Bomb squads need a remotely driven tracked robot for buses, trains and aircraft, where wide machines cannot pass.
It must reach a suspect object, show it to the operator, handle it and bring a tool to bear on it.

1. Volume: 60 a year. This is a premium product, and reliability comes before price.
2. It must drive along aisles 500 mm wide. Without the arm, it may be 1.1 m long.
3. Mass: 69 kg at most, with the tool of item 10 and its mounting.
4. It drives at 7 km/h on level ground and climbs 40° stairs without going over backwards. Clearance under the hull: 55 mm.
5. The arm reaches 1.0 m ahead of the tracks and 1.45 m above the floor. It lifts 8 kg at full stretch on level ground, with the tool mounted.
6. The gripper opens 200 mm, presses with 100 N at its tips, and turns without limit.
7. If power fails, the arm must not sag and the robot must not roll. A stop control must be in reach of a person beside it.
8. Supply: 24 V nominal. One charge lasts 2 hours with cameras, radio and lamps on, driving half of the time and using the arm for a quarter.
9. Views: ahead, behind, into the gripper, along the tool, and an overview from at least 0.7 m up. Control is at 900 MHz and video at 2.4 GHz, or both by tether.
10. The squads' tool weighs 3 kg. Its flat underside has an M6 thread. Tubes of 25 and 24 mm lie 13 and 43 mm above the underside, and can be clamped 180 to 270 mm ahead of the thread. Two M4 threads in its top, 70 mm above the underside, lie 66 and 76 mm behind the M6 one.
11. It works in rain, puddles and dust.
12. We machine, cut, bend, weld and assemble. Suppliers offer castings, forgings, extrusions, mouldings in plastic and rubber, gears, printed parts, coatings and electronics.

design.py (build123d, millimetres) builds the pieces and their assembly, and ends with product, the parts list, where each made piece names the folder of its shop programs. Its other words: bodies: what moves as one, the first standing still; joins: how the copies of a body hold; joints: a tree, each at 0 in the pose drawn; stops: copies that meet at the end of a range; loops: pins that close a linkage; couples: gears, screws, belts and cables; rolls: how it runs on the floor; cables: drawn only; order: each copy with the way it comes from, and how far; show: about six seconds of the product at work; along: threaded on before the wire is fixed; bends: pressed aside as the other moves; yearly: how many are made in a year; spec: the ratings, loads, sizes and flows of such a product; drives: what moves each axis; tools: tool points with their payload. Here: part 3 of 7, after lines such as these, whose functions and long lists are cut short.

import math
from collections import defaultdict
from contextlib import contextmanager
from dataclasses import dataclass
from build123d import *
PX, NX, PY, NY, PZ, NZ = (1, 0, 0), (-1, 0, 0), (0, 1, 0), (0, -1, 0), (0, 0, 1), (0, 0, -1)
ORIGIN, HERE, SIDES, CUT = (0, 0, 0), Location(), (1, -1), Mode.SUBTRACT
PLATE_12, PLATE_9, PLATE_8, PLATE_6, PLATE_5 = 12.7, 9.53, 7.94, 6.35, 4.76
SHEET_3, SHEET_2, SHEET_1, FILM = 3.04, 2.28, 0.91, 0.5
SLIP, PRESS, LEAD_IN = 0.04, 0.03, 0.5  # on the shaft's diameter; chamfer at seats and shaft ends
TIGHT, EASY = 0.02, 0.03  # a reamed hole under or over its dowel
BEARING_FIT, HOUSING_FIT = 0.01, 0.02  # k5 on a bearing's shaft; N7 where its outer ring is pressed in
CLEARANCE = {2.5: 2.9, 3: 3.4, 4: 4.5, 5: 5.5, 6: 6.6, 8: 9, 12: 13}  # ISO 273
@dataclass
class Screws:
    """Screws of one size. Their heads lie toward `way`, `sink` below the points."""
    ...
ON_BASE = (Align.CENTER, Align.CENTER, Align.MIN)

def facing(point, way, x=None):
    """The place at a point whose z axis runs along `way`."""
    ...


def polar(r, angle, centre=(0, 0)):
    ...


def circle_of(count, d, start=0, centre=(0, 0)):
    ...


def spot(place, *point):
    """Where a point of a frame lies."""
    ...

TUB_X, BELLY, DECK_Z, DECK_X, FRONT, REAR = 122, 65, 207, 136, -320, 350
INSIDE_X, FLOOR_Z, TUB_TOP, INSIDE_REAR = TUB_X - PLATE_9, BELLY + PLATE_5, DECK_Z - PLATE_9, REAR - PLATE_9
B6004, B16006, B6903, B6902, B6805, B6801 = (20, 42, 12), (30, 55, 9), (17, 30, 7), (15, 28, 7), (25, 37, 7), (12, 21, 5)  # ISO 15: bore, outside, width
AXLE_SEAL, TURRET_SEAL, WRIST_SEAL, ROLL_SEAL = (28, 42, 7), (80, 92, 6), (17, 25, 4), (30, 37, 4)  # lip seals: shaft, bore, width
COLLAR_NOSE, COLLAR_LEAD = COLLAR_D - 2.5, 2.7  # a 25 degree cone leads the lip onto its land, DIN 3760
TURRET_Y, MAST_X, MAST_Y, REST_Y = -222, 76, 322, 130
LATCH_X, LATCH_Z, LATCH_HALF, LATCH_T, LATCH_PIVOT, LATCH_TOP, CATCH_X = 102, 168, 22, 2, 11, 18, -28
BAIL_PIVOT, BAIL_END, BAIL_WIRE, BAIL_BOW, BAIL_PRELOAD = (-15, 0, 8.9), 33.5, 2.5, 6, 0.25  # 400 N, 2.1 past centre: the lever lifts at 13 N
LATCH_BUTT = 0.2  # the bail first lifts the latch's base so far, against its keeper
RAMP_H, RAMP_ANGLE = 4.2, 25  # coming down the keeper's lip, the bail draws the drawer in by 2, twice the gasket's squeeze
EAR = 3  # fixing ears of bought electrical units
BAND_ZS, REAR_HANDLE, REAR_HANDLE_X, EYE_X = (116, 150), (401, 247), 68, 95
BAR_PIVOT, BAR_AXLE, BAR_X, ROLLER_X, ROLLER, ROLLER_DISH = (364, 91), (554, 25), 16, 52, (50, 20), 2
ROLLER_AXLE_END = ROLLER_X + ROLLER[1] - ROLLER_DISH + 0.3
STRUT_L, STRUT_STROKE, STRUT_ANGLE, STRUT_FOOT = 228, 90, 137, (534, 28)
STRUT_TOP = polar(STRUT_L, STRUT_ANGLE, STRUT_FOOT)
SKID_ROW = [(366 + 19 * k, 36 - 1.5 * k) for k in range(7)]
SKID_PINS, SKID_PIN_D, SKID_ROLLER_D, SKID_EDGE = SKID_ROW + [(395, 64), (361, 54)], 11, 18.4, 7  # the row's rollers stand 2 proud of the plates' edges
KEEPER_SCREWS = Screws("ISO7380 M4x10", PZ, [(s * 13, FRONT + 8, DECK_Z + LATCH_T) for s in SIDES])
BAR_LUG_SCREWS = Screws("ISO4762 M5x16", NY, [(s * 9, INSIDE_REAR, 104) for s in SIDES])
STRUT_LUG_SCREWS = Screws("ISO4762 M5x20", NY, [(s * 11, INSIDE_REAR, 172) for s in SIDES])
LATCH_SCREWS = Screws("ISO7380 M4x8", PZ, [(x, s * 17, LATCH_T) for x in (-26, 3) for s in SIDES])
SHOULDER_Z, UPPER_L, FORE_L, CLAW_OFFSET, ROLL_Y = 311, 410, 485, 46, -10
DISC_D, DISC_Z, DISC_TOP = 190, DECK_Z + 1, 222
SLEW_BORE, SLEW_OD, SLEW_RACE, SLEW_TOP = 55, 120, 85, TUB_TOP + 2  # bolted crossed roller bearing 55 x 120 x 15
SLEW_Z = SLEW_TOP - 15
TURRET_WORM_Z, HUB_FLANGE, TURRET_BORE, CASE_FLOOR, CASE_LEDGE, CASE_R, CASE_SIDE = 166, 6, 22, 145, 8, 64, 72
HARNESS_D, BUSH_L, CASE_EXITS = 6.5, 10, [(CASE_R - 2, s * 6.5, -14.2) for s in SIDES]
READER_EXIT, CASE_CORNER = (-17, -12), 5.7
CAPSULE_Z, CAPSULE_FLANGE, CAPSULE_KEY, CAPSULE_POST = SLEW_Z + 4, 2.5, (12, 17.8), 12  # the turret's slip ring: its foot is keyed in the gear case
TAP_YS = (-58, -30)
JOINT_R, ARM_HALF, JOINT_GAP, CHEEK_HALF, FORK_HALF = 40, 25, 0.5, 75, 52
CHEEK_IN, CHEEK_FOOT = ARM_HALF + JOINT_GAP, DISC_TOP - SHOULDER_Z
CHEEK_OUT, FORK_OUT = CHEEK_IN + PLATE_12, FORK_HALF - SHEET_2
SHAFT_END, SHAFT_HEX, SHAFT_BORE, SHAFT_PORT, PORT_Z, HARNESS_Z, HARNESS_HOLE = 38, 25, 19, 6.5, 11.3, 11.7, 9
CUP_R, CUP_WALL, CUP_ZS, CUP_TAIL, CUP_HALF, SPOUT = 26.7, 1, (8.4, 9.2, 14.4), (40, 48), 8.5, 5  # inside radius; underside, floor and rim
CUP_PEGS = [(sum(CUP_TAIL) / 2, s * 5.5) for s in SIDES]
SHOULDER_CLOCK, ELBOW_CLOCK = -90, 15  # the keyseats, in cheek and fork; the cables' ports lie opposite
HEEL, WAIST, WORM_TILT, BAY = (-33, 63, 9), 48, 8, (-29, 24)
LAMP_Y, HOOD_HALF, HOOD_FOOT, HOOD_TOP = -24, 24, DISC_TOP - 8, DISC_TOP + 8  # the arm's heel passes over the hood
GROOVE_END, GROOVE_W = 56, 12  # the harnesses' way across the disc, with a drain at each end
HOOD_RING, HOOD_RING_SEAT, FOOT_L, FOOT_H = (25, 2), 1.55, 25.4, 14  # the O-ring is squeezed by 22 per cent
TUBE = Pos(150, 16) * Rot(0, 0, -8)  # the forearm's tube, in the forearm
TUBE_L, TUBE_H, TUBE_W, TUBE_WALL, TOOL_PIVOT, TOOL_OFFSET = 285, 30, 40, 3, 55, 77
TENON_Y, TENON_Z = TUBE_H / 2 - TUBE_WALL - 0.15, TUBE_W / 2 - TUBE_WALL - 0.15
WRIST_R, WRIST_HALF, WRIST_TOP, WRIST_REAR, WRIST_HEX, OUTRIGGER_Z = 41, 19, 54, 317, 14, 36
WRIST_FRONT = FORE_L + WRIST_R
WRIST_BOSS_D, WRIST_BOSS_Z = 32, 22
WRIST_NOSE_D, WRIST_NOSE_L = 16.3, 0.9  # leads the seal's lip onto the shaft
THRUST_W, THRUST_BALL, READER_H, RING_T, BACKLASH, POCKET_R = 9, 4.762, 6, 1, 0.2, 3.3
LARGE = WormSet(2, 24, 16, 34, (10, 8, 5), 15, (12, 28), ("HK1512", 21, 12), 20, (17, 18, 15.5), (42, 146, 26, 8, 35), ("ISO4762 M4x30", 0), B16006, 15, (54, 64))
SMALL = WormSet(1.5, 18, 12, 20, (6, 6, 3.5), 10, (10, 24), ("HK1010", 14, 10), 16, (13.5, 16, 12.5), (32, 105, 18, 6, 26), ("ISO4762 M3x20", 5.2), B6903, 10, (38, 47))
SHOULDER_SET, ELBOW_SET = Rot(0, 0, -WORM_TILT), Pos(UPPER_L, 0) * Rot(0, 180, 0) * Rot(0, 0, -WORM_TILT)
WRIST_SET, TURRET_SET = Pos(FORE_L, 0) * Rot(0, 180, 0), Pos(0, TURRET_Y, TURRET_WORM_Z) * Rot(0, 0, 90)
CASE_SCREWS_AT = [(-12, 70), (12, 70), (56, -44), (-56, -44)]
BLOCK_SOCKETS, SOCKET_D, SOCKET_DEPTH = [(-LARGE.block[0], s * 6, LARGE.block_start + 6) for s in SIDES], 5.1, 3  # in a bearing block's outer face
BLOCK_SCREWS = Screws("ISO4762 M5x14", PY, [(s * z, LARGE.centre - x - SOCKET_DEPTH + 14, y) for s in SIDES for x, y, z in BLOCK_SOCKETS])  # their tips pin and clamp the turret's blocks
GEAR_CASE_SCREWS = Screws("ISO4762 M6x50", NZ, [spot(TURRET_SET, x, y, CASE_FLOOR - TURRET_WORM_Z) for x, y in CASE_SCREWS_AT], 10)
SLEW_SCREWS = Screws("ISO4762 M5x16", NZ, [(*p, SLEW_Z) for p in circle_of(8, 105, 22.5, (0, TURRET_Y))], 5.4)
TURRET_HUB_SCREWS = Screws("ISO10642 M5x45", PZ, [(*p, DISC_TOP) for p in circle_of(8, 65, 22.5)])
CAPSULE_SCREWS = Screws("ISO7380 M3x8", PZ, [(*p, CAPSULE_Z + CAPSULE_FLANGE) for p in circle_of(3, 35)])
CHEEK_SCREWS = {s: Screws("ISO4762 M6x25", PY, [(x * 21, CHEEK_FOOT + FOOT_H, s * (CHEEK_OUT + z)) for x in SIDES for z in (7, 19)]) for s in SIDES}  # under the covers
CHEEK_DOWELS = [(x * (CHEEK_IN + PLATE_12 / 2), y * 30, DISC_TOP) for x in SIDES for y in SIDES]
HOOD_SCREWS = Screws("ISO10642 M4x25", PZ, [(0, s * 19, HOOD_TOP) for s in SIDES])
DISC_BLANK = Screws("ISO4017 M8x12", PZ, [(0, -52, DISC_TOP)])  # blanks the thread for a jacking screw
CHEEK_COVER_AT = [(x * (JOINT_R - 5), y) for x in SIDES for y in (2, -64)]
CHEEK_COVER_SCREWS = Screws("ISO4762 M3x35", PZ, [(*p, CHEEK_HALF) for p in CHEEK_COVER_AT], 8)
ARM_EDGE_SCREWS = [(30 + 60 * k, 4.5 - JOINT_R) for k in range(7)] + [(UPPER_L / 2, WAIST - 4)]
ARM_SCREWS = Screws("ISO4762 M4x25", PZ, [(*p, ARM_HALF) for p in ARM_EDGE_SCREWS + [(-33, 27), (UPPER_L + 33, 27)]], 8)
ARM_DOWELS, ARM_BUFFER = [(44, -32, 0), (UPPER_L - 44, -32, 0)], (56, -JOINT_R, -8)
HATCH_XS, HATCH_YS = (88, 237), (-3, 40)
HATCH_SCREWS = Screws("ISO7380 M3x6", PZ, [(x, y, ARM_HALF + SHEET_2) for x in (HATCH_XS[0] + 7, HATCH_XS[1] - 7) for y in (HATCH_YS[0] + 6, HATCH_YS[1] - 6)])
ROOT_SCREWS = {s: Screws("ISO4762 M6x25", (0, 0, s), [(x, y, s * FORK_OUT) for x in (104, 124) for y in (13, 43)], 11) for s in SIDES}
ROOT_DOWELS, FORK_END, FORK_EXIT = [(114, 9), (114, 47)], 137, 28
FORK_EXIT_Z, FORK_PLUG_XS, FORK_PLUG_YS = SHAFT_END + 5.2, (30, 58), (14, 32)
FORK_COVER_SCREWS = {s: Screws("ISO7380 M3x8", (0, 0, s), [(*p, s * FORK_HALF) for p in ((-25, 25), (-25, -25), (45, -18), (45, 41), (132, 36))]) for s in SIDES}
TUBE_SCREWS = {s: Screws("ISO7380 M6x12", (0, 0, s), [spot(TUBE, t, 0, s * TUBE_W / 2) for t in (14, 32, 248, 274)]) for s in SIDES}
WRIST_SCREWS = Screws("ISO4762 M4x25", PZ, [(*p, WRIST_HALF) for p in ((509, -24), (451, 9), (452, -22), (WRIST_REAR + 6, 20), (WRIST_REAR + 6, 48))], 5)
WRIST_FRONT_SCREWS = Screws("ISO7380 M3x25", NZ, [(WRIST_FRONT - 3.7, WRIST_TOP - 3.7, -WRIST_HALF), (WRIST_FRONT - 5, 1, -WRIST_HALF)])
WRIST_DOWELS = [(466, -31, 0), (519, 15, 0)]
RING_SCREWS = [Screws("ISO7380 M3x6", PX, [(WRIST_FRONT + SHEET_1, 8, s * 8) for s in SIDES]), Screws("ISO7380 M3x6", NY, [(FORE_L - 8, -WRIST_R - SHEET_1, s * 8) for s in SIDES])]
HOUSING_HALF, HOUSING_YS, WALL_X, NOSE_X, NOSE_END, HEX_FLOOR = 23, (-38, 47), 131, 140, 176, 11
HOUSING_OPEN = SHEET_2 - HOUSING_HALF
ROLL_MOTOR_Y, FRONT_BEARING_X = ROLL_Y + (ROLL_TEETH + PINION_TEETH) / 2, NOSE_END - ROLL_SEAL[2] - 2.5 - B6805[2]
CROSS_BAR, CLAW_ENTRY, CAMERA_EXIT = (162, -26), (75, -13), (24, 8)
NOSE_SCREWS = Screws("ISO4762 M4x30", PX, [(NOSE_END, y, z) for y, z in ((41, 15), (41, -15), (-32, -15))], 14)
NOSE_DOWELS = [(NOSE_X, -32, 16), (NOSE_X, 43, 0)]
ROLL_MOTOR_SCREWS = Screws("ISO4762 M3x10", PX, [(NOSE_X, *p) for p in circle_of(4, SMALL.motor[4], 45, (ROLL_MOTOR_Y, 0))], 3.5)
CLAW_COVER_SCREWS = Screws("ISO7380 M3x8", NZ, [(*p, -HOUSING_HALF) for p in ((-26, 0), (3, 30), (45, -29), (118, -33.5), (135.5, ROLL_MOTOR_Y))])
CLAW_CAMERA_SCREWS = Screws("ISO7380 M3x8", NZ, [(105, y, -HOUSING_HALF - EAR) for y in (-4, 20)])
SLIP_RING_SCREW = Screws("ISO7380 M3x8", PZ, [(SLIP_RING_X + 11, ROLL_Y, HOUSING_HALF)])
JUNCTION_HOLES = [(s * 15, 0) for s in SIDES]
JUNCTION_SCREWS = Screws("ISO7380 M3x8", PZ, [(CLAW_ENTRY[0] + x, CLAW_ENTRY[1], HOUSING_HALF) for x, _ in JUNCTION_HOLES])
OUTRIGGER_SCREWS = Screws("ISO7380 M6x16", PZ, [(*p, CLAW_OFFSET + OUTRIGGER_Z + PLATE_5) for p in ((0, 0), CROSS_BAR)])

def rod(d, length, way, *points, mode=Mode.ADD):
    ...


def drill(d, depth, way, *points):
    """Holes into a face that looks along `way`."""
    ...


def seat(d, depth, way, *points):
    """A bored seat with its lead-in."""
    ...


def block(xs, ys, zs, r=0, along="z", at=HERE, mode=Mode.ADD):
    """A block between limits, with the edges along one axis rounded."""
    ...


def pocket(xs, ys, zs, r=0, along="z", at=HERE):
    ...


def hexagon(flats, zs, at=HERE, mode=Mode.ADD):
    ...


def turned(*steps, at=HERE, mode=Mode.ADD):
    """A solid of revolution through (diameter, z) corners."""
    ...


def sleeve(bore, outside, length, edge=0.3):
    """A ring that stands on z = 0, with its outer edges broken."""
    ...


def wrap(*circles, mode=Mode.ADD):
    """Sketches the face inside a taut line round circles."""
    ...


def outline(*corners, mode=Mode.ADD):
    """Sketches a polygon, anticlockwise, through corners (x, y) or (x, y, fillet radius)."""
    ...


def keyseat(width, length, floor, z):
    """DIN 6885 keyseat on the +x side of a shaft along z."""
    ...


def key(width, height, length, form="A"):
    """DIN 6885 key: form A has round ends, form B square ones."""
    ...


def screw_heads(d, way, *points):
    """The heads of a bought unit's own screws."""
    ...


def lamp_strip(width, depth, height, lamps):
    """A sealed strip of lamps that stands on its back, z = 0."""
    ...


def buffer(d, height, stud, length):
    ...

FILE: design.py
def make_handle_bar():
    with BuildPart() as bar:
        Cylinder(12, 2 * REAR_HANDLE_X)
        for s in SIDES:
            drill(8, 17, (0, 0, s), (0, 0, s * REAR_HANDLE_X))
    return bar.part


# ---------------------------------------------------------------- Anti-flip bar

def make_bar_lug():
    half = BAR_X - 0.3
    with BuildPart() as lug:
        with BuildSketch(Plane.YZ):
            wrap((REAR, BAR_PIVOT[1] - 10), (*BAR_PIVOT, 10), (362, 106, 4), (REAR, 110))
        extrude(amount=half, both=True)
        drill(8.1, 2 * half, PX, (half, *BAR_PIVOT))
        BAR_LUG_SCREWS.tap()
    return lug.part


def make_strut_lug():
    with BuildPart() as lug:
        with BuildSketch(Plane.YZ):
            wrap((REAR, 165), (364, 170, 5), (*STRUT_TOP, 10), (REAR, STRUT_TOP[1] + 10))
        extrude(amount=BAR_X, both=True)
        pocket((-5.2, 5.2), (REAR + 4, REAR + 30), (160, 200))
        drill(8 - TIGHT, 2 * BAR_X, PX, (BAR_X, *STRUT_TOP))
        STRUT_LUG_SCREWS.tap()
    return lug.part


def make_bar_plate():
    with BuildPart() as plate:
        with BuildSketch(Plane.YZ):
            wrap((*BAR_PIVOT, 12), (364, 41, 11), (*SKID_ROW[0], SKID_EDGE), (485, -25, -45), (*BAR_AXLE, 15), (520, 245, -200))
        extrude(amount=PLATE_5)
        drill(8 - TIGHT, PLATE_5, NX, (0, *BAR_PIVOT), (0, *STRUT_FOOT))
        drill(14, PLATE_5, NX, (0, *BAR_AXLE))
        drill(7, PLATE_5, NX, *[(0, *p) for p in SKID_PINS])
    return plate.part


def make_skid_strip():
    (x0, z0), (x1, z1) = SKID_ROW[0], SKID_ROW[4]
    with BuildPart() as strip:  # doubles the heel's edge
        with BuildSketch(Plane.YZ):
            wrap((x0, z0, SKID_EDGE), (x1, z1, SKID_EDGE), (x1 + 2, z1 + 9, 4), (x0 - 6, z0 + 7, 4))
        extrude(amount=SHEET_2)
        drill(7, SHEET_2, NX, *[(0, *p) for p in SKID_ROW[:5]])
    return strip.part


def make_skid_pin():
    end = BAR_X + PLATE_5 + SHEET_2
    half = [(SKID_PIN_D, BAR_X), (7 + PRESS, BAR_X), (7 + PRESS, end), (5, end + 1), (0, end + 1)]
    with BuildPart() as pin:
        turned(*[(d, -z) for d, z in half[::-1]], *half)
    return pin.part


def make_skid_roller():
    return sleeve(SKID_PIN_D + 0.2, SKID_ROLLER_D, 2 * BAR_X - 0.6, 0.5)


def make_roller_axle():
    end = ROLLER_AXLE_END
    half = [(17, BAR_X), (14 + PRESS, BAR_X), (14 + PRESS, BAR_X + 6), (13.8, BAR_X + 7), (13.8, ROLLER_X), (11.85, ROLLER_X), (11.85, end), (0, end)]
    with BuildPart() as axle:
        turned(*[(d, -z) for d, z in half[::-1]], *half)
        for s in SIDES:
            drill(8, 21, (0, 0, s), (0, 0, s * end))
    return axle.part


def make_bar_roller():
    d, w = ROLLER
    with BuildPart() as roller:
        turned((12, 0), (d - 5, 0), (d, 2.5), (d, w - 2.5), (d - 5, w), (36, w), (32, w - ROLLER_DISH), (12, w - ROLLER_DISH))
    return roller.part


def make_roller_collar():
    length = ROLLER_X - BAR_X - PLATE_5 - 0.2
    with BuildPart() as collar:
        turned((14.2, 0), (28, 0), (28, 5), (18, 10), (18, length), (14.2, length))
    return collar.part


def make_strut_spacer():
    return sleeve(8.1, 13, BAR_X - 5.2)  # keeps the strut's eye in the middle


def make_pivot_pin():
    return sleeve(0, 8, 40)


def make_strut_pin():
    return sleeve(0, 8, 32)


def make_gas_strut_tube():
    end = STRUT_L - STRUT_STROKE - 14.5
    with BuildPart() as tube:
        Cylinder(8, 10)
        turned((0, 6), (8, 6), (8, 14), (16, 14), (18, 16), (18, end), (8.1, end), (8.1, end - 7.5), (14, end - 7.5), (14, 20), (0, 20), at=facing(ORIGIN, PX))
        Hole(4.05)
    return tube.part


def make_gas_strut_rod():
    piston = 20 + STRUT_STROKE
    with BuildPart() as piston_rod:
        turned((0, piston), (13.9, piston), (13.9, piston + 6), (8, piston + 6), (8, STRUT_L - 6), (0, STRUT_L - 6), at=facing(ORIGIN, PX))
        turned((0, -12.5), (20, -12.5), (22, -14), (22, -40), (18.5, -40), (18.5, -14.3), (0, -14.3), at=facing((STRUT_L, 0, 0), PX))  # dust cap
        rod(16, 10, PZ, (STRUT_L, 0, -5))
        drill(8.1, 10, PZ, (STRUT_L, 0, 5))
    return piston_rod.part


# ---------------------------------------------------------------- Drawer latches: x is up, z outward

def make_latch_base():
    with BuildPart() as base:
        block((-31.5, TUB_TOP - LATCH_Z - LATCH_BUTT), (-LATCH_HALF, LATCH_HALF), (0, LATCH_T), 2)
        block((13, 24), (-LATCH_HALF, LATCH_HALF), (0, LATCH_T + 1), 2)
        with BuildSketch(Plane.XZ):
            wrap((-5, 0), (5, 0), (0, LATCH_PIVOT, 4.5))
        extrude(amount=6.5, both=True)
        with BuildSketch(Plane.XZ.offset(12.5), Plane.XZ.offset(-15)):  # two slotted ears back the bail right at the keeper, so the drawer's push never reaches the lever
            outline((13, 2.5), (45, 2.5), (45, 14, 3), (17, 14, 3))
            wrap(*[(BAIL_END + x, BAIL_PIVOT[2], BAIL_WIRE / 2) for x in (-0.5, 7.3)], mode=CUT)
        extrude(amount=2.5)
        rod(4, 17, PY, (0, -8.5, LATCH_PIVOT))
        LATCH_SCREWS.clear()
    return base.part


def make_latch_catch():
    x, t, barb = CATCH_X, 0.4, LATCH_TOP + 0.1
    with BuildPart() as catch:  # the safety catch snaps through the lever's window, and a thumb pushes it up to free the lever
        with BuildSketch(Plane.XZ):
            outline((x, LATCH_T), (x + 7, LATCH_T), (x + 7, LATCH_T + t), (x + t, LATCH_T + t), (x + t, barb + 4), (x, barb + 4), (x - 1.4, barb), (x, barb))
        extrude(amount=4, both=True)
    return catch.part


def make_latch_lever():
    top = LATCH_TOP
    with BuildPart() as lever:
        with BuildSketch(Plane.XZ):
            wrap((0, LATCH_PIVOT, 7), (-62, top - 2, 2), (*BAIL_PIVOT[::2], 4))
        extrude(amount=8.5, both=True)
        pocket((-61, 10), (-6.7, 6.7), (0, top - 1.5))
        pocket((-2, 10), (-6.7, 6.7), (0, top))
        pocket((CATCH_X - 0.2, CATCH_X + 8), (-4.5, 4.5), (0, top))
        drill(4.1, 17, PY, (0, 8.5, LATCH_PIVOT))
        drill(BAIL_WIRE + 0.1, 17, PY, Vector(BAIL_PIVOT) + (0, 8.5, 0))
    return lever.part


def make_latch_bail():
    (x, _, z), y = BAIL_PIVOT, 10.5
    leg = [(x - 2, z), (x + 4, z), ((x + BAIL_END) / 2, z + BAIL_BOW), (BAIL_END - 6, z), (BAIL_END, z)]  # bowed, to spring
    with BuildPart() as bail:
        with BuildLine():
            FilletPolyline(*[(u, -y, w) for u, w in leg], *[(u, y, w) for u, w in leg[::-1]], radius=3)
        with BuildSketch(Plane((x - 2, -y, z), z_dir=PX)):
            Circle(BAIL_WIRE / 2)
        sweep()
        for s in SIDES:
            rod(BAIL_WIRE - 0.05, 3.7, (0, -s, 0), (x, s * y, z))
        rod(BAIL_WIRE - 0.1, 31, PY, (BAIL_END, -15.5, z))
    return bail.part


def make_latch_keeper():
    hook, lip = LATCH_Z + BAIL_END - BAIL_WIRE / 2 + LATCH_BUTT + BAIL_PRELOAD, FRONT - BAIL_PIVOT[2] - BAIL_WIRE / 2
    knee, crest = hook + 1.5, lip - RAMP_H * math.tan(math.radians(RAMP_ANGLE))
    with BuildPart() as keeper:
        with BuildSketch(Plane.YZ):
            outline((FRONT, TUB_TOP), (FRONT, DECK_Z), (FRONT + 15, DECK_Z), (FRONT + 15, DECK_Z + LATCH_T), (FRONT - LATCH_T, DECK_Z + LATCH_T, LATCH_T), (FRONT - LATCH_T, TUB_TOP))
        extrude(amount=LATCH_HALF, both=True)
        with BuildSketch(Plane.YZ):
            outline((FRONT, TUB_TOP), (FRONT, hook), (lip, hook, 1.2), (lip, knee), (crest, knee + RAMP_H), (crest - 1, knee + RAMP_H), (crest - 1, TUB_TOP, 3))
        extrude(amount=7, both=True)
        screw_heads(4.5, NY, *[(s * 18.5, FRONT - LATCH_T, DECK_Z - 4) for s in SIDES])
        KEEPER_SCREWS.clear()
    return keeper.part


# ---------------------------------------------------------------- Worm stages of turret, shoulder, elbow and wrist

def worm_blank(ws, grinding_stock=0):
    tip, neck, end, half = ws.worm_d + 2 * ws.module, ws.worm_d - 2.5 * ws.module - 0.25, ws.block_end - 0.5, ws.shoulder - 3
    journal = ws.journal - 0.01 + 2 * grinding_stock
    steps = [(tip, half), (neck, half), (neck, ws.shoulder), (journal, ws.shoulder), (journal, end - LEAD_IN - grinding_stock), (ws.journal - 1, end), (0, end)]
    with BuildPart() as blank:
        turned(*[(d, -z) for d, z in steps[::-1]], *steps)
        drill(ws.motor[3], 1.5 * ws.motor[3] + 3, PZ, (0, 0, ws.block_end))
    return blank.part


def worm(ws):
    root, past = ws.worm_d / 2 - 1.25 * ws.module, ws.worm_d / 2 + ws.module + 0.3
    narrow, wide = [ws.lead / 4 + (r - ws.worm_d / 2) * math.tan(math.radians(20)) for r in (root, past)]
    with BuildPart() as groove:
        with BuildLine():
            Helix(ws.lead, ws.lead, ws.worm_d / 2)
        with BuildSketch(Plane.XZ):
            outline((root, -narrow), (past, -wide), (past, wide), (root, narrow))
        sweep(is_frenet=True)
    blank = worm_blank(ws)
    with BuildPart() as part:
        add(blank, rotation=(0, 0, 90))
        for k in range(-4, 4):
            with Locations((0, 0, k * ws.lead)):
                add(groove.part, mode=CUT)
        hexagon(ws.motor[3], (ws.block_end - 1.5 * ws.motor[3], ws.block_end), mode=CUT)
    return part.part


def wheel_blank(ws, grinding_stock=0):
    half, bore = ws.face / 2, ws.bore - 2 * grinding_stock
    floor, recess = half - RING_T, ws.ring[1] + 0.2  # the encoder's ring lies flush
    with BuildPart() as blank:
        turned((ws.bore + 1, -half), (2 * ws.rim_r, -half), (2 * ws.rim_r, half), (recess, half), (recess, floor), (ws.bore + 1, floor),
               (bore, floor - LEAD_IN - grinding_stock), (bore, LEAD_IN + grinding_stock - half))
    return blank.part


def keyway_top(ws):
    return ws.bore / 2 + ws.key[1] - ws.key[2] + 0.3


def tooth_gap(ws, z):
    """Section of the gap that follows the tooth on +x, so far from the wheel's middle plane."""
    shift = ws.shift(z)
    pressure, root = math.radians(20), ws.pitch_r + shift - 1.25 * ws.module
    middle = math.pi / ws.teeth + z * math.tan(math.radians(ws.helix)) / ws.pitch_r

    def flank(r, side):
        roll = math.acos(min(ws.pitch_r * math.cos(pressure) / r, 1))
        half = math.pi / 2 / ws.teeth + (BACKLASH / 2 - shift * math.tan(pressure)) / ws.pitch_r - math.tan(pressure) + pressure + math.tan(roll) - roll
        return Vector(*polar(r, math.degrees(middle + side * half)), z)

    a, b = [[flank(root + (ws.rim_r + 0.3 - root) * k / 4, s) for k in range(5)] for s in SIDES]
    return Wire([Edge.make_spline(a), Edge.make_line(a[-1], b[-1]), Edge.make_spline(b[::-1]), Edge.make_line(b[0], a[0])])


def worm_wheel(ws):
    """A throated wheel: its teeth wrap 56 degrees of the worm, and touch it along lines."""
    throat = Solid.make_loft([tooth_gap(ws, ws.throat_half * k / 2) for k in range(-2, 3)])
    blank, gap = wheel_blank(ws), throat + [Solid.make_loft([tooth_gap(ws, s * z) for z in (ws.throat_half, ws.face / 2 + 0.1)]) for s in SIDES]
    with BuildPart() as wheel:
        add(blank)
        Torus(ws.centre, ws.throat_r, mode=CUT)
        with PolarLocations(0, ws.teeth):
            add(gap, mode=CUT)
        pocket((0, keyway_top(ws)), (-ws.key[0] / 2, ws.key[0] / 2), (-ws.face, ws.face))
    return wheel.part


def bearing_seats(ws):
    drill(ws.thrust[1] + 0.2, 2, NZ, (0, 0, ws.block_start))
    seat(ws.needle[1] - HOUSING_FIT, ws.needle[2], NZ, (0, 0, ws.needle_start))
    if ws is LARGE:
        drill(SOCKET_D, SOCKET_DEPTH, NX, *BLOCK_SOCKETS)


def tail_block(ws):
    high, wide, _ = ws.block
    with BuildPart() as part:
        block((-high, high), (-wide, wide), (ws.block_start, ws.block_end))
        chamfer(part.edges().filter_by(Axis.Y).group_by(Axis.Z)[-1], POCKET_R)
        bearing_seats(ws)
    return part.part


def motor_block(ws):
    high, wide, neck = ws.block
    with BuildPart() as part:
        block((-high, high), (-wide, wide), (ws.block_start, ws.block_end))
        block((-high, high), (-neck, neck), (ws.block_end, ws.motor_face))
        bearing_seats(ws)
        drill(ws.journal + 1.5, ws.motor_face - ws.block_end, PZ, (0, 0, ws.motor_face))  # leaves a shoulder for the needle bearing
        seat(ws.motor[2], 2.5, PZ, (0, 0, ws.motor_face))
        ws.screws.clear()
    return part.part


def gearmotor(motor, screw_d, length=None, holes=4):
    """Planetary gearbox, motor and encoder. The face lies on z = 0 and the shaft points down."""
    d, full, pilot, flats, circle = motor
    length = length or full
    with BuildPart() as case:
        turned((0, 0), (d - 2, 0), (d, 1), (d, 0.45 * length), (d - 2, 0.45 * length), (d - 2, length - 8), (d - 8, length - 8), (d - 8, length), (0, length))
        if pilot:
            rod(pilot - SLIP, 2, NZ, ORIGIN)
        drill(1.25 * flats + 0.1, 10, NZ, (0, 0, -2))
        drill(screw_d, 2.5 * screw_d, NZ, *circle_of(holes, circle, 45 * (holes == 4)))
    return case.part


def gearmotor_threads(motor, screw_d, holes=4):
    return [thread(screw_d, (*p, 0), (*p, 2.5 * screw_d)) for p in circle_of(holes, motor[4], 45 * (holes == 4))]


def gearmotor_shaft(flats, length):
    with BuildPart() as shaft:
        rod(1.25 * flats, 8, PZ, ORIGIN)
        hexagon(flats - 0.06, (-length, 0))
    return shaft.part


def worm_room(ws, at, side, above=0, corner=POCKET_R):
    """Pockets for the blocks, worm and motor, on one side of the stage's middle plane."""
    high, wide, neck = ws.block
    ys, r = (ws.centre - high - 0.03, ws.centre + high + 0.03), ws.motor[0] / 2 + 0.5
    pocket((-ws.block_end - 0.03, ws.block_end + 0.03), ys, (-side * above, side * wide), corner, at=at)
    pocket((ws.block_start, ws.motor_face + 5), ys, (-side * above, side * neck), at=at)
    with BuildSketch(Plane(at * Pos(0, 0, -side * above))) as reliefs:  # for the blocks' corners
        for y in (ys[0] + corner, ys[1] - corner):
            wrap((ws.block_start if corner == POCKET_R else -ws.block_end - 0.5, y, corner), (ws.block_end + 0.5, y, corner))
    extrude(reliefs.sketch, side * (wide + above), mode=CUT)
    pocket((ws.motor_face + 0.3 - corner, ws.motor_face + ws.motor[1] + 8), (ws.centre - r, ws.centre + r), (-side * above, side * r), corner, at=at)


def wheel_room(ws, at, side):
    """The wheel's chamber and the joint bearing's seat in half a link."""
    inward = Plane(at).z_dir * -side
    drill(2 * ws.room_r, ws.bearing_z, inward, at.position)
    if ws.reader[2] + READER_H > ws.bearing_z:
        turned(*[(2 * r, side * z) for r, z in ((ws.boss_r, 0), (ws.room_r, 0), (ws.room_r, ws.reader[2] + READER_H), (ws.boss_r, ws.reader[2] + READER_H))], at=at, mode=CUT)
    seat(ws.bearing[1], ws.bearing[2], inward, spot(at, 0, 0, side * ws.bearing_z))
    drill(ws.bearing[1] - 6, ARM_HALF, inward, at.position)


def reader_place(ws, at):
    """The angle reader stands in the link's right half, clear of the harness."""
    at = at * Rot(0, 0, -45 if ws is LARGE else 0)
    x, y, _ = spot(at, *ws.reader)
    return facing((x, y, ws.reader[2]), PZ, Plane(at).x_dir)


def reader_screw(ws, at):
    size, half = ("ISO10642 M3x14", ARM_HALF) if ws is LARGE else ("ISO10642 M3x10", WRIST_HALF)
    return Screws(size, PZ, [(*tuple(reader_place(ws, at).position)[:2], half)])


def make_worm():
    return worm(LARGE)


def make_wrist_worm():
    return worm(SMALL)


def make_worm_wheel():
    # Case-hardened and phosphated, on a polished worm in MoS2 grease, as in a slewing drive: it slides at 0.06 m/s, and bronze would yield at this size.
    # 220 N m is 6.45 kN on two teeth, each touching over 11.6: 0.96 GPa on the flanks (1.2 at peak; 1.5 allowed) and 270 MPa in the roots (410; 860 allowed).
    return worm_wheel(LARGE)


def make_wrist_worm_wheel():
    return worm_wheel(SMALL)


def make_tail_block():
    return tail_block(LARGE)


def make_wrist_tail_block():
    return tail_block(SMALL)


def make_motor_block():
    return motor_block(LARGE)


def make_wrist_motor_block():
    return motor_block(SMALL)


def thrust_washer(ws, on_shaft):
    bore, outside = (ws.journal - 0.022, ws.thrust[1] - 0.2) if on_shaft else (ws.journal + 1, ws.thrust[1])  # tight on the ground journal
    with BuildPart() as washer:
        Cylinder(outside / 2, (THRUST_W - 0.55 * THRUST_BALL) / 2, align=ON_BASE)
        Cylinder(bore / 2, THRUST_W, mode=CUT)
        fillet(washer.edges().filter_by(GeomType.CIRCLE).group_by(Axis.Z)[0], 0.3)
        with Locations((0, 0, THRUST_W / 2 + 0.02 * THRUST_BALL - 0.02)):
            Torus((ws.journal + ws.thrust[1]) / 4, 0.52 * THRUST_BALL, mode=CUT)
    return washer.part


def thrust_balls(ws):
    r = (ws.journal + ws.thrust[1]) / 4
    with BuildPart() as cage:
        Cylinder(r + 0.58 * THRUST_BALL, 0.35 * THRUST_BALL)
        Hole(r - 0.58 * THRUST_BALL)
        with PolarLocations(r, ws.thrust[0]):
            Sphere(THRUST_BALL / 2)
    return cage.part


def make_thrust_seat_washer():
    return thrust_washer(LARGE, False)


def make_thrust_balls():
    return thrust_balls(LARGE)


def make_thrust_shaft_washer():
    return thrust_washer(LARGE, True)


def make_wrist_thrust_seat_washer():
    return thrust_washer(SMALL, False)


def make_wrist_thrust_balls():
    return thrust_balls(SMALL)


def make_wrist_thrust_shaft_washer():
    return thrust_washer(SMALL, True)


def make_needle_bearing():
    return sleeve(LARGE.journal + 0.03, *LARGE.needle[1:])


def make_wrist_needle_bearing():
    return sleeve(SMALL.journal + 0.03, *SMALL.needle[1:])


def make_joint_motor():
    return gearmotor(LARGE.motor, 4)


def make_joint_motor_shaft():
    return gearmotor_shaft(LARGE.motor[3], 19)


def make_turret_motor():
    return gearmotor(LARGE.motor, 4, 120)


def make_turret_motor_shaft():
    return gearmotor_shaft(LARGE.motor[3], 19)


def make_wrist_motor():
    return gearmotor(SMALL.motor, 3)


def make_wrist_motor_shaft():
    return gearmotor_shaft(SMALL.motor[3], 16)


def make_turret_key():
    return key(*LARGE.key[:2], LARGE.face - 1)


def make_wheel_key():
    return key(*LARGE.key[:2], LARGE.face, "B")


def make_wrist_wheel_key():
    return key(*SMALL.key[:2], SMALL.face, "B")


def make_magnet_ring():
    return sleeve(*LARGE.ring, RING_T, 0.1)


def make_wrist_magnet_ring():
    return sleeve(*SMALL.ring, RING_T, 0.1)


def make_angle_reader():
    with BuildPart() as reader:
        block((-4, 8), (-3.5, 3.5), (0, READER_H), 3)
        drill(3, READER_H - 1, PZ, (0, 0, READER_H))
    return reader.part


# ---------------------------------------------------------------- Turret

def make_slew_outer_ring():
    with BuildPart() as ring:
        rod(SLEW_OD, SLEW_TOP - SLEW_Z, PZ, (0, TURRET_Y, SLEW_Z))
        drill(SLEW_RACE + 0.1, SLEW_TOP - SLEW_Z, NZ, (0, TURRET_Y, SLEW_Z))
        SLEW_SCREWS.clear()
    return ring.part


def make_slew_inner_ring():
    with BuildPart() as ring:
        turned((SLEW_BORE, SLEW_Z), (SLEW_RACE, SLEW_Z), (SLEW_RACE, SLEW_TOP), (SLEW_BORE, SLEW_TOP))
        TURRET_HUB_SCREWS.clear()
    return ring.part


def make_turret_seal():
    return sleeve(*TURRET_SEAL)

def make_turret_hub():
    low, shoulder, flange, seat_d, pilot = TURRET_WORM_Z - LARGE.face / 2 - 1, TURRET_WORM_Z + LARGE.face / 2, SLEW_Z - HUB_FLANGE, LARGE.bore + PRESS, SLEW_BORE - SLIP
    with BuildPart() as hub:
        turned((TURRET_BORE + 2, low), (seat_d - 1, low), (seat_d, low + LEAD_IN), (seat_d, shoulder), (LARGE.bore + 6, shoulder), (LARGE.bore + 6, flange), (75, flange), (75, SLEW_Z),
               (pilot, SLEW_Z), (pilot, CAPSULE_Z - LEAD_IN), (pilot - 1, CAPSULE_Z), (TURRET_BORE + 2, CAPSULE_Z), (TURRET_BORE, CAPSULE_Z - 1), (TURRET_BORE, low + 1))
        keyseat(LARGE.key[0], LARGE.face - 1, LARGE.bore / 2 - LARGE.key[2], TURRET_WORM_Z)
        TURRET_HUB_SCREWS.tap()
        CAPSULE_SCREWS.tap()
    return hub.part


def make_turret_slip_ring_case():
    low, flange, d = TURRET_WORM_Z - LARGE.face / 2 - 1, CAPSULE_Z + CAPSULE_FLANGE, TURRET_BORE - 0.2
    with BuildPart() as case:
        turned((8.1, low), (d, low), (d, CAPSULE_Z), (44, CAPSULE_Z), (44, flange), (d - 1, flange), (d - 1, HOOD_FOOT), (CAPSULE_POST, HOOD_FOOT + 2),
               (CAPSULE_POST, DISC_TOP + 4), (0, DISC_TOP + 4), (0, CAPSULE_Z), (8.1, CAPSULE_Z))
        CAPSULE_SCREWS.clear()
    return case.part


def make_turret_slip_ring_core():
    (depth, width), foot, low = CAPSULE_KEY, CASE_FLOOR + 2.5 - TURRET_WORM_Z, -LARGE.face / 2 - 1
    with BuildPart() as core:
        block((-depth / 2, depth / 2), (-width / 2, width / 2), (foot, low - 0.5), 1)
        rod(8, CAPSULE_Z - TURRET_WORM_Z - foot, PZ, (0, 0, foot))
    return core.part


def turret_reader_place():
    return facing((*LARGE.reader[:2], -LARGE.reader[2]), NZ, PX)


def turret_reader_screw():
    return Screws("ISO10642 M3x10", NZ, [(*LARGE.reader[:2], CASE_FLOOR - TURRET_WORM_Z)])


def make_gear_case():
    low, top, floor = CASE_FLOOR - TURRET_WORM_Z, TUB_TOP - TURRET_WORM_Z, -LARGE.reader[2] - READER_H
    (d, c, b, a), barrel = [(x, y, 7) for x, y in CASE_SCREWS_AT], (0, 0, CASE_R)
    with BuildPart() as case:  # the deck is its lid, and its bore centres it on the slew bearing
        with BuildSketch(Plane.XY.offset(low)):
            wrap(a, barrel, b, barrel, (41, CASE_SIDE - 7, 7), (27, CASE_SIDE + 8, -8), c, d, (-27, CASE_SIDE + 8, -8), (-41, CASE_SIDE - 7, 7), barrel)
        extrude(amount=top - low)
        seat(SLEW_OD + SLIP, top - CASE_LEDGE, PZ, (0, 0, top))
        Screws(GEAR_CASE_SCREWS.size, NZ, [(*p, low) for p in CASE_SCREWS_AT], GEAR_CASE_SCREWS.sink).clear()
        worm_room(LARGE, HERE, -1, top, CASE_CORNER)
        pocket((-44, 60), (20, CASE_SIDE - 7), (LARGE.block[1] - 6, top), 8)  # room over the blocks
        drill(2 * LARGE.room_r, CASE_LEDGE - floor, PZ, (0, 0, CASE_LEDGE))
        with BuildSketch(Plane.XY.offset(floor)):  # for lightness
            wrap((-47, 10, 8), (-6, -9, 47), (42, -8, 8), (42, 10, 8))
        extrude(amount=top - floor, mode=CUT)
        pocket((-14, 30), (-CAPSULE_KEY[1] / 2 - 0.1, CAPSULE_KEY[1] / 2 + 0.1), (low + 2, CASE_LEDGE), CASE_CORNER)
        pocket((14, CASE_R - 2 - BUSH_L), (-15, 15), (low + 2, CASE_LEDGE), CASE_CORNER)  # the harnesses leave to the rear
        drill(HARNESS_HOLE, BUSH_L + 5, PX, *CASE_EXITS)
        drill(HARNESS_HOLE + 3, 5, NX, *CASE_EXITS)
        drill(2.5, 24, PX, (CASE_R + 2, *READER_EXIT))
        BLOCK_SCREWS.tap()
        turret_reader_screw().clear()
    return case.part


def make_turret_disc():
    pilot, land, recess, floor = SLEW_BORE - SLIP, TURRET_SEAL[0], HOOD_RING[0] + 2 * HOOD_RING[1], HOOD_FOOT - HOOD_RING_SEAT
    with BuildPart() as disc:
        turned((TURRET_BORE, SLEW_TOP - 3), (pilot - 1, SLEW_TOP - 3), (pilot, SLEW_TOP - 3 + LEAD_IN), (pilot, SLEW_TOP), (land - 4.5, SLEW_TOP), (land, SLEW_TOP + 4),  # the seal's lead-in, DIN 3760
               (land, DISC_Z), (DISC_D, DISC_Z), (DISC_D, DISC_TOP - 1), (DISC_D - 2, DISC_TOP), (recess, DISC_TOP), (recess, floor), (TURRET_BORE, floor))
        pocket((-HOOD_HALF - 0.2, HOOD_HALF + 0.2), (-HOOD_HALF - 0.2, HOOD_HALF + 0.2), (HOOD_FOOT, DISC_TOP), 16)
        pocket((-GROOVE_END, GROOVE_END), (-GROOVE_W / 2, GROOVE_W / 2), (HOOD_FOOT, DISC_TOP), 5.8)
        drill(3.5, HOOD_FOOT - DISC_Z, PZ, *[(s * (GROOVE_END - 4), 0, HOOD_FOOT) for s in SIDES])
        drill(6, DISC_TOP - DISC_Z, PZ, *[(z, x, DISC_TOP) for screws in CHEEK_SCREWS.values() for x, _, z in screws.points])
        drill(5 - TIGHT, 8.5, PZ, *CHEEK_DOWELS)
        TURRET_HUB_SCREWS.clear()
        HOOD_SCREWS.tap()
        DISC_BLANK.tap()
    return disc.part


def make_cable_hood():
    with BuildPart() as hood:  # shuts the turret's bore: it sits on an O-ring, and each harness leaves through a sealing bush
        block((-HOOD_HALF, HOOD_HALF), (-HOOD_HALF, HOOD_HALF), (HOOD_FOOT, HOOD_TOP), 16)
        drill(TURRET_BORE, HOOD_TOP - HOOD_FOOT - 2.5, NZ, (0, 0, HOOD_FOOT))
        drill(HARNESS_HOLE, 2 * HOOD_HALF, PX, (HOOD_HALF, 0, DISC_TOP))
        HOOD_SCREWS.clear()
    return hood.part


def make_hood_ring():
    with BuildPart() as ring:
        Torus(sum(HOOD_RING) / 2, HOOD_RING[1] / 2, align=ON_BASE)
    return ring.part


def cheek_outline(inset=0, foot=CHEEK_FOOT, r=0):
    half = JOINT_R - inset
    wrap((r - half, foot + r, r), (half - r, foot + r, r), (0, 0, half))


def cheek_plate(side):
    middle, out = side * (CHEEK_IN + PLATE_12 / 2), side * CHEEK_OUT
    with BuildPart() as plate:
        with BuildSketch(Plane.XY.offset(middle)):
            cheek_outline()
        extrude(amount=PLATE_12 / 2, both=True)
        block((-29, 29), (CHEEK_FOOT, CHEEK_FOOT + FOOT_H), (out, out + side * FOOT_L))  # screwed down from above, so that the arm lifts off
        pocket((-7, 7), (CHEEK_FOOT - 8, CHEEK_FOOT + FOOT_H + 7), (-CHEEK_HALF, CHEEK_HALF), 6.5)  # way for the harness
        hexagon(SHAFT_HEX, (-CHEEK_HALF, CHEEK_HALF), Rot(0, 0, SHOULDER_CLOCK), CUT)
        drill(3, PLATE_12, (0, 0, side), *[(*p, out) for p in CHEEK_COVER_AT])
        drill(5, 12, PX, (JOINT_R, LAMP_Y, middle))
        drill(13, PLATE_12, (0, 0, side), (JOINT_R - 15, LAMP_Y, out))  # the lamp's lead
        drill(5 + EASY, 9, NY, *[(y, CHEEK_FOOT, middle) for _, y, _ in CHEEK_DOWELS[:2]])
        CHEEK_SCREWS[side].clear()
    return plate.part


def make_cheek_plate():
    return cheek_plate(1)


def make_left_cheek_plate():
    return cheek_plate(-1)


def make_cheek_cover():
    with BuildPart() as cover:
        with BuildSketch(Plane.XY.offset(CHEEK_OUT)):
            cheek_outline()
        extrude(amount=CHEEK_HALF - CHEEK_OUT)
        fillet(cover.edges().group_by(Axis.Z)[-1].sort_by(Axis.Y)[1:], 4)
        with BuildSketch(Plane.XY.offset(CHEEK_OUT)):
            cheek_outline(10)
        extrude(amount=CHEEK_HALF - CHEEK_OUT - 3, mode=CUT)
        CHEEK_COVER_SCREWS.clear()
    return cover.part


def make_lamp_tap():
    with BuildPart() as tap:  # here the arm's harness unplugs, under the cover
        block((-14, 14), TAP_YS, (CHEEK_HALF - 17, CHEEK_HALF - 3), 2)
    return tap.part


def make_turret_lamp():
    strip = lamp_strip(10, 6, 40, 6)
    with BuildPart() as lamp:
        add(strip)
        rod(5, 8, NZ, ORIGIN)
    return lamp.part


# ---------------------------------------------------------------- Upper arm

def make_joint_shaft():
    d, land, collar, z, face = B16006[0] + BEARING_FIT, LARGE.bore + PRESS, LARGE.bore + 3, LARGE.bearing_z, LARGE.face / 2
    with BuildPart() as shaft:
        turned((0, -CHEEK_IN), (d, -CHEEK_IN), (d, -z), (land - 1, -z), (land, LEAD_IN - z), (land, face - RING_T), (collar, face - RING_T), (collar, face),
               (LARGE.bore, face), (LARGE.bore, z), (d, z), (d, CHEEK_IN), (0, CHEEK_IN))
        hexagon(SHAFT_HEX - SLIP, (-SHAFT_END, SHAFT_END))
        Hole(SHAFT_BORE / 2)
        keyseat(LARGE.key[0], LARGE.face + LARGE.key[0], LARGE.bore / 2 - LARGE.key[2], 0)
        drill(SHAFT_PORT, collar / 2, NX, *[(-collar / 2, 0, s * PORT_Z) for s in SIDES])
    return shaft.part


def make_harness_liner():
    return sleeve(SHAFT_PORT - 1, SHAFT_PORT + 0.04, (LARGE.bore - SHAFT_BORE) / 2 + 0.4, 0.1)  # covers both edges of the port


def cup_outline():
    Circle(CUP_R + CUP_WALL)
    outline((0, -CUP_HALF), (CUP_TAIL[1], -CUP_HALF, 2), (CUP_TAIL[1], CUP_HALF, 2), (0, CUP_HALF))


def make_spiral_cup():
    under, floor, rim = CUP_ZS
    with BuildPart() as cup:  # walls the cable off from the gears; its pegs stand in the arm's half, and its foot on the other cup's
        with BuildSketch(Plane.XY.offset(under)):
            cup_outline()
        extrude(amount=rim - under)
        block(CUP_TAIL, (-CUP_HALF, CUP_HALF), (0, under), 2)
        with BuildSketch(Plane.XY.offset(floor)) as room:
            Circle(CUP_R)
            Rectangle(CUP_TAIL[1], SPOUT, align=(Align.MIN, Align.CENTER))
            fillet(room.vertices().group_by(Axis.X)[-2], 4)
        extrude(amount=rim - floor, mode=CUT)
        drill(LARGE.bore + 0.6, floor, NZ, ORIGIN)
        rod(3, 3.5, PZ, *[(*p, rim) for p in CUP_PEGS])
    return cup.part


def make_spiral_lid():
    with BuildPart() as lid:
        with BuildSketch(Plane.XY.offset(CUP_ZS[2])):
            cup_outline()
        extrude(amount=FILM)
        drill(LARGE.bore + 0.6, LARGE.bearing_z, NZ, ORIGIN)
        drill(3.2, LARGE.bearing_z, NZ, *CUP_PEGS)
    return lid.part


def arm_half(side):
    x, y, r = HEEL
    with BuildPart() as half:
        with BuildSketch():
            wrap((0, 0, JOINT_R), (UPPER_L, 0, JOINT_R), (UPPER_L - x, y, r), (UPPER_L / 2, WAIST + 200.5, -200), (x, y, r))
        extrude(amount=side * ARM_HALF)
        for at, hand in ((SHOULDER_SET, side), (ELBOW_SET, -side)):
            worm_room(LARGE, at, hand)
            wheel_room(LARGE, at, hand)
        pocket((66, UPPER_L - 66), BAY, (0, side * (LARGE.motor[0] / 2 + 0.5)), 7)
        pocket((26, UPPER_L - 26), (-24, 10), (0, side * LARGE.bearing_z))  # way for the harness
        drill(3.2, 4, (0, 0, -side), *[(u, y, side * LARGE.bearing_z) for x, y in CUP_PEGS for u in (x, UPPER_L - x)])
        drill(6 + (EASY if side > 0 else -TIGHT), 11, (0, 0, -side), *ARM_DOWELS)
        if side > 0:
            for x, y in ARM_EDGE_SCREWS:
                pocket((x - 4, x + 4), (y, y + math.copysign(10, y)), (ARM_HALF - ARM_SCREWS.sink, ARM_HALF))
            pocket((HATCH_XS[0] + 14, HATCH_XS[1] - 14), (HATCH_YS[0] + 8, HATCH_YS[1] - 8), (0, ARM_HALF), 7)
            for screws in (ARM_SCREWS, reader_screw(LARGE, SHOULDER_SET), reader_screw(LARGE, ELBOW_SET)):
                screws.clear()
            HATCH_SCREWS.tap()
        else:
            ARM_SCREWS.tap()
            drill(5, 12, NY, ARM_BUFFER)
    return half.part


def make_right_arm_half():
    return arm_half(1)


def make_left_arm_half():
    return arm_half(-1)


def make_arm_hatch():
    with BuildPart() as hatch:
        block(HATCH_XS, HATCH_YS, (ARM_HALF, ARM_HALF + SHEET_2), 6)
        HATCH_SCREWS.clear()
    return hatch.part


def make_arm_buffer():
    return buffer(18, 14, 5, 8)


def make_harness_junction():
    with BuildPart() as junction:
        block((-20, 20), (-9, 9), (0, 38), 2)
        drill(3, 7, NZ, *JUNCTION_HOLES)
    return junction.part


# ---------------------------------------------------------------- Forearm and wrist

def fork_outline():
    wrap((0, 0, JOINT_R), (FORK_END - 4, 6, 4), (FORK_END - 4, 52, 4))


def fork_plate(side):
    floor, top = side * SHAFT_END, side * FORK_OUT
    with BuildPart() as plate:
        with BuildSketch(Plane.XY.offset(side * CHEEK_IN)):
            fork_outline()
        extrude(amount=side * (FORK_OUT - CHEEK_IN))
        with BuildSketch(Plane.XY.offset(floor)):
            wrap((0, 0, 30), (74, 23, 14))
        extrude(amount=top - floor, mode=CUT)
        drill(HARNESS_HOLE, FORK_END - 74, PX, (FORK_END, FORK_EXIT, side * FORK_EXIT_Z))
        hexagon(SHAFT_HEX, (-FORK_HALF, FORK_HALF), Rot(0, 0, ELBOW_CLOCK), CUT)
        drill(5 + EASY, 9, (0, 0, -side), *[(*p, side * CHEEK_IN) for p in ROOT_DOWELS])
        ROOT_SCREWS[side].clear()
        FORK_COVER_SCREWS[side].tap()
    return plate.part


def make_right_fork_plate():
    return fork_plate(1)


def make_left_fork_plate():
    return fork_plate(-1)


def make_fork_plug():
    half = FORK_EXIT_Z - SHAFT_END
    with BuildPart() as plug:  # joins the flat cable to the round harness
        block(FORK_PLUG_XS, FORK_PLUG_YS, (-half, half), 2)
    return plug.part


def make_fork_cover():
    with BuildPart() as cover:
        with BuildSketch(Plane.XY.offset(FORK_OUT)):
            fork_outline()
        extrude(amount=SHEET_2)
        FORK_COVER_SCREWS[1].clear()
    return cover.part


def on_tube(t, y, r=0):
    return (*tuple(spot(TUBE, t, y))[:2], r)


def make_forearm_root():
    with BuildPart() as root:
        with BuildSketch():
            outline((94, 4, 3), on_tube(0, -TUBE_H / 2), on_tube(0, 38, 3), (94, 54, 3))
        extrude(amount=CHEEK_IN, both=True)
        block((0, 74), (-TENON_Y, TENON_Y), (-TENON_Z, TENON_Z), at=TUBE)
        drill(12, TUBE_W, PZ, spot(TUBE, TOOL_PIVOT, 0, TUBE_W / 2))
        for s in SIDES:
            drill(5 - TIGHT, 9, (0, 0, s), *[(*p, s * CHEEK_IN) for p in ROOT_DOWELS])
            ROOT_SCREWS[s].tap()
            TUBE_SCREWS[s].tap()
    return root.part


def make_forearm_tube():
    with BuildPart() as tube:
        with BuildSketch(Plane.YZ):
            RectangleRounded(TUBE_H, TUBE_W, TUBE_WALL)
            Rectangle(TUBE_H - 2 * TUBE_WALL, TUBE_W - 2 * TUBE_WALL, mode=CUT)
        extrude(amount=TUBE_L)
        drill(CLEARANCE[6], TUBE_W, PZ, *[spot(TUBE.inverse(), *p) for p in TUBE_SCREWS[1].points])
        drill(CLEARANCE[12], TUBE_WALL, PZ, (TOOL_PIVOT, 0, TUBE_W / 2))
    return tube.part


def wrist_half(side):
    with BuildPart() as half:
        with BuildSketch():
            outline(on_tube(237, -TENON_Y, 3), on_tube(TUBE_L + 5, -TENON_Y, 10), (455, -WRIST_R, 10), (WRIST_FRONT, -WRIST_R, WRIST_R), (WRIST_FRONT, WRIST_TOP, 3),
                    (WRIST_REAR, WRIST_TOP, 3), (WRIST_REAR, 13, 3), (443, 13, 7), on_tube(TUBE_L + 10, TENON_Y, 7), on_tube(237, TENON_Y, 3))
        extrude(amount=side * WRIST_HALF)
        rod(WRIST_BOSS_D, WRIST_BOSS_Z, (0, 0, side), (FORE_L, 0, 0))
        seat(WRIST_SEAL[1], WRIST_SEAL[2], (0, 0, side), (FORE_L, 0, side * WRIST_BOSS_Z))
        pocket((230, TUBE_L), (-TUBE_H / 2, TUBE_H / 2), (side * TENON_Z, side * WRIST_HALF), at=TUBE)
        worm_room(SMALL, WRIST_SET, -side)
        wheel_room(SMALL, WRIST_SET, -side)
        pocket((WRIST_REAR, WRIST_REAR + 20), (SMALL.centre - 3.5, SMALL.centre + 3.5), (0, side * 3))  # the motor's lead
        drill(5 + (EASY if side > 0 else -TIGHT), 9, (0, 0, -side), *WRIST_DOWELS)
        for screws in (TUBE_SCREWS[side], *RING_SCREWS):
            screws.tap()
        if side > 0:
            WRIST_SCREWS.clear()
            WRIST_FRONT_SCREWS.tap()
            reader_screw(SMALL, WRIST_SET).clear()
            drill(2.5, WRIST_HALF, NZ, spot(reader_place(SMALL, WRIST_SET), 6, 0, 0))  # the reader's lead is potted in
        else:
            WRIST_SCREWS.tap()
            WRIST_FRONT_SCREWS.clear()
    return half.part


def make_right_wrist_half():
    return wrist_half(1)


def make_left_wrist_half():
    return wrist_half(-1)


def make_wrist_ring():
    r, t, leg = WRIST_R, SHEET_1, 13
    with BuildPart() as ring:
        with BuildSketch():
            outline((FORE_L - leg, -r - t), (WRIST_FRONT + t, -r - t, r + t), (WRIST_FRONT + t, leg), (WRIST_FRONT, leg), (WRIST_FRONT, -r, r), (FORE_L - leg, -r))
        extrude(amount=14, both=True)
        for screws in RING_SCREWS:
            screws.clear()
    return ring.part


def make_wrist_shaft():
    d, land, z, face = B6903[0] + BEARING_FIT, SMALL.bore + PRESS, SMALL.bearing_z, HOUSING_HALF - CLAW_OFFSET
    end = HEX_FLOOR - CLAW_OFFSET + 0.5
    with BuildPart() as shaft:
        turned((0, face), (WRIST_NOSE_D, face), (d, face + WRIST_NOSE_L), (d, -z), (land - 1, -z), (land, LEAD_IN - z), (land, SMALL.face / 2 - RING_T), (24, SMALL.face / 2 - RING_T), (24, z - 1.5), (21, z), (d, z),
               (d, OUTRIGGER_Z - COLLAR_LEAD), (d - 2, OUTRIGGER_Z), (0, OUTRIGGER_Z))
        hexagon(WRIST_HEX - SLIP, (end, face))
        keyseat(SMALL.key[0], SMALL.face + SMALL.key[0], SMALL.bore / 2 - SMALL.key[2], 0)
        drill(6, 17, NZ, (0, 0, end))
        drill(6, 15, PZ, (0, 0, OUTRIGGER_Z))
    return shaft.part


def make_wrist_seal():
    return sleeve(*WRIST_SEAL)


def make_outrigger():
    with BuildPart() as link:
        with BuildSketch(Plane.XY.offset(CLAW_OFFSET + OUTRIGGER_Z)):
            wrap((0, 0, 12), (*CROSS_BAR, 9))
        extrude(amount=PLATE_5)
        OUTRIGGER_SCREWS.clear()
    return link.part


def make_cross_bar():
    length = CLAW_OFFSET + OUTRIGGER_Z - HOUSING_HALF
    with BuildPart() as bar:
        rod(18, length, PZ, ORIGIN)
        drill(6, 16, NZ, ORIGIN)
        drill(6, 16, PZ, (0, 0, length))
    return bar.part


def claw_housing_outline():
    wrap((0, 0, 30), (NOSE_X, HOUSING_YS[0]), (NOSE_X, HOUSING_YS[1]), (38, HOUSING_YS[1] - 12, 12))


def make_claw_housing():
    with BuildPart() as housing:
        with BuildSketch(Plane.XY.offset(HOUSING_OPEN)):
            claw_housing_outline()
        extrude(amount=HOUSING_HALF - HOUSING_OPEN)
        with BuildSketch(Plane.XY.offset(HOUSING_OPEN)):
            wrap((0, 0, 22), (WALL_X - 6, -24, 6), (WALL_X - 6, 38, 6), (38, 35, 9))
        extrude(amount=HOUSING_HALF - HOUSING_OPEN - 3, mode=CUT)
        with BuildSketch(Plane.XY.offset(HEX_FLOOR)):  # thick wall round the shaft
            claw_housing_outline()
            wrap((26, -17.5, 6), (WALL_X - 6, -24, 6), (WALL_X - 6, 38, 6), (38, 35, 9), (26, 22, 6), mode=CUT)
        extrude(amount=HOUSING_HALF - HEX_FLOOR)
        hexagon(WRIST_HEX, (0, HOUSING_HALF), mode=CUT)
        seat(B6805[1] - HOUSING_FIT, B6805[2], PX, (NOSE_X, ROLL_Y, 0))
        drill(32, NOSE_X - WALL_X, PX, (NOSE_X, ROLL_Y, 0))
        drill(SMALL.motor[2], NOSE_X - WALL_X, PX, (NOSE_X, ROLL_MOTOR_Y, 0))
        drill(3 - TIGHT, 6, PX, *NOSE_DOWELS)
        drill(9.5, 3, PZ, (*CLAW_ENTRY, HOUSING_HALF))
        ROLL_MOTOR_SCREWS.clear()
        SLIP_RING_SCREW.clear()
        JUNCTION_SCREWS.clear()
        drill(4, 13, PX, *[(NOSE_X, y, z) for _, y, z in NOSE_SCREWS.points])
        CLAW_COVER_SCREWS.tap()
    return housing.part


def make_claw_cover():
    with BuildPart() as cover:
        with BuildSketch(Plane.XY.offset(-HOUSING_HALF)):
            claw_housing_outline()
        extrude(amount=SHEET_2)
        drill(7, SHEET_2, NZ, (*CAMERA_EXIT, -HOUSING_HALF))
        CLAW_COVER_SCREWS.clear()
        drill(4.2, EAR + SHEET_2, NZ, *CLAW_CAMERA_SCREWS.points)  # for clinch nuts
    return cover.part

def make_clinch_nut():
    with BuildPart() as nut:
        turned((3, -2.2), (4.24, -2.2), (4.24, 0), (6.3, 0), (6.3, 1.5), (3, 1.5))
    return nut.part


def cable_bush(bore, length, hole=7):
    with BuildPart() as bush:
        turned((bore, -length), (hole + 0.04, -length), (hole + 0.04, 0), (hole + 2, 0), (hole + 2, 1), (bore, 1))
    return bush.part


def make_harness_bush():
    return cable_bush(HARNESS_D, BUSH_L, HARNESS_HOLE)


def make_cable_bush():
    return cable_bush(4.2, 2)


def make_long_cable_bush():
    return cable_bush(4.6, 10)
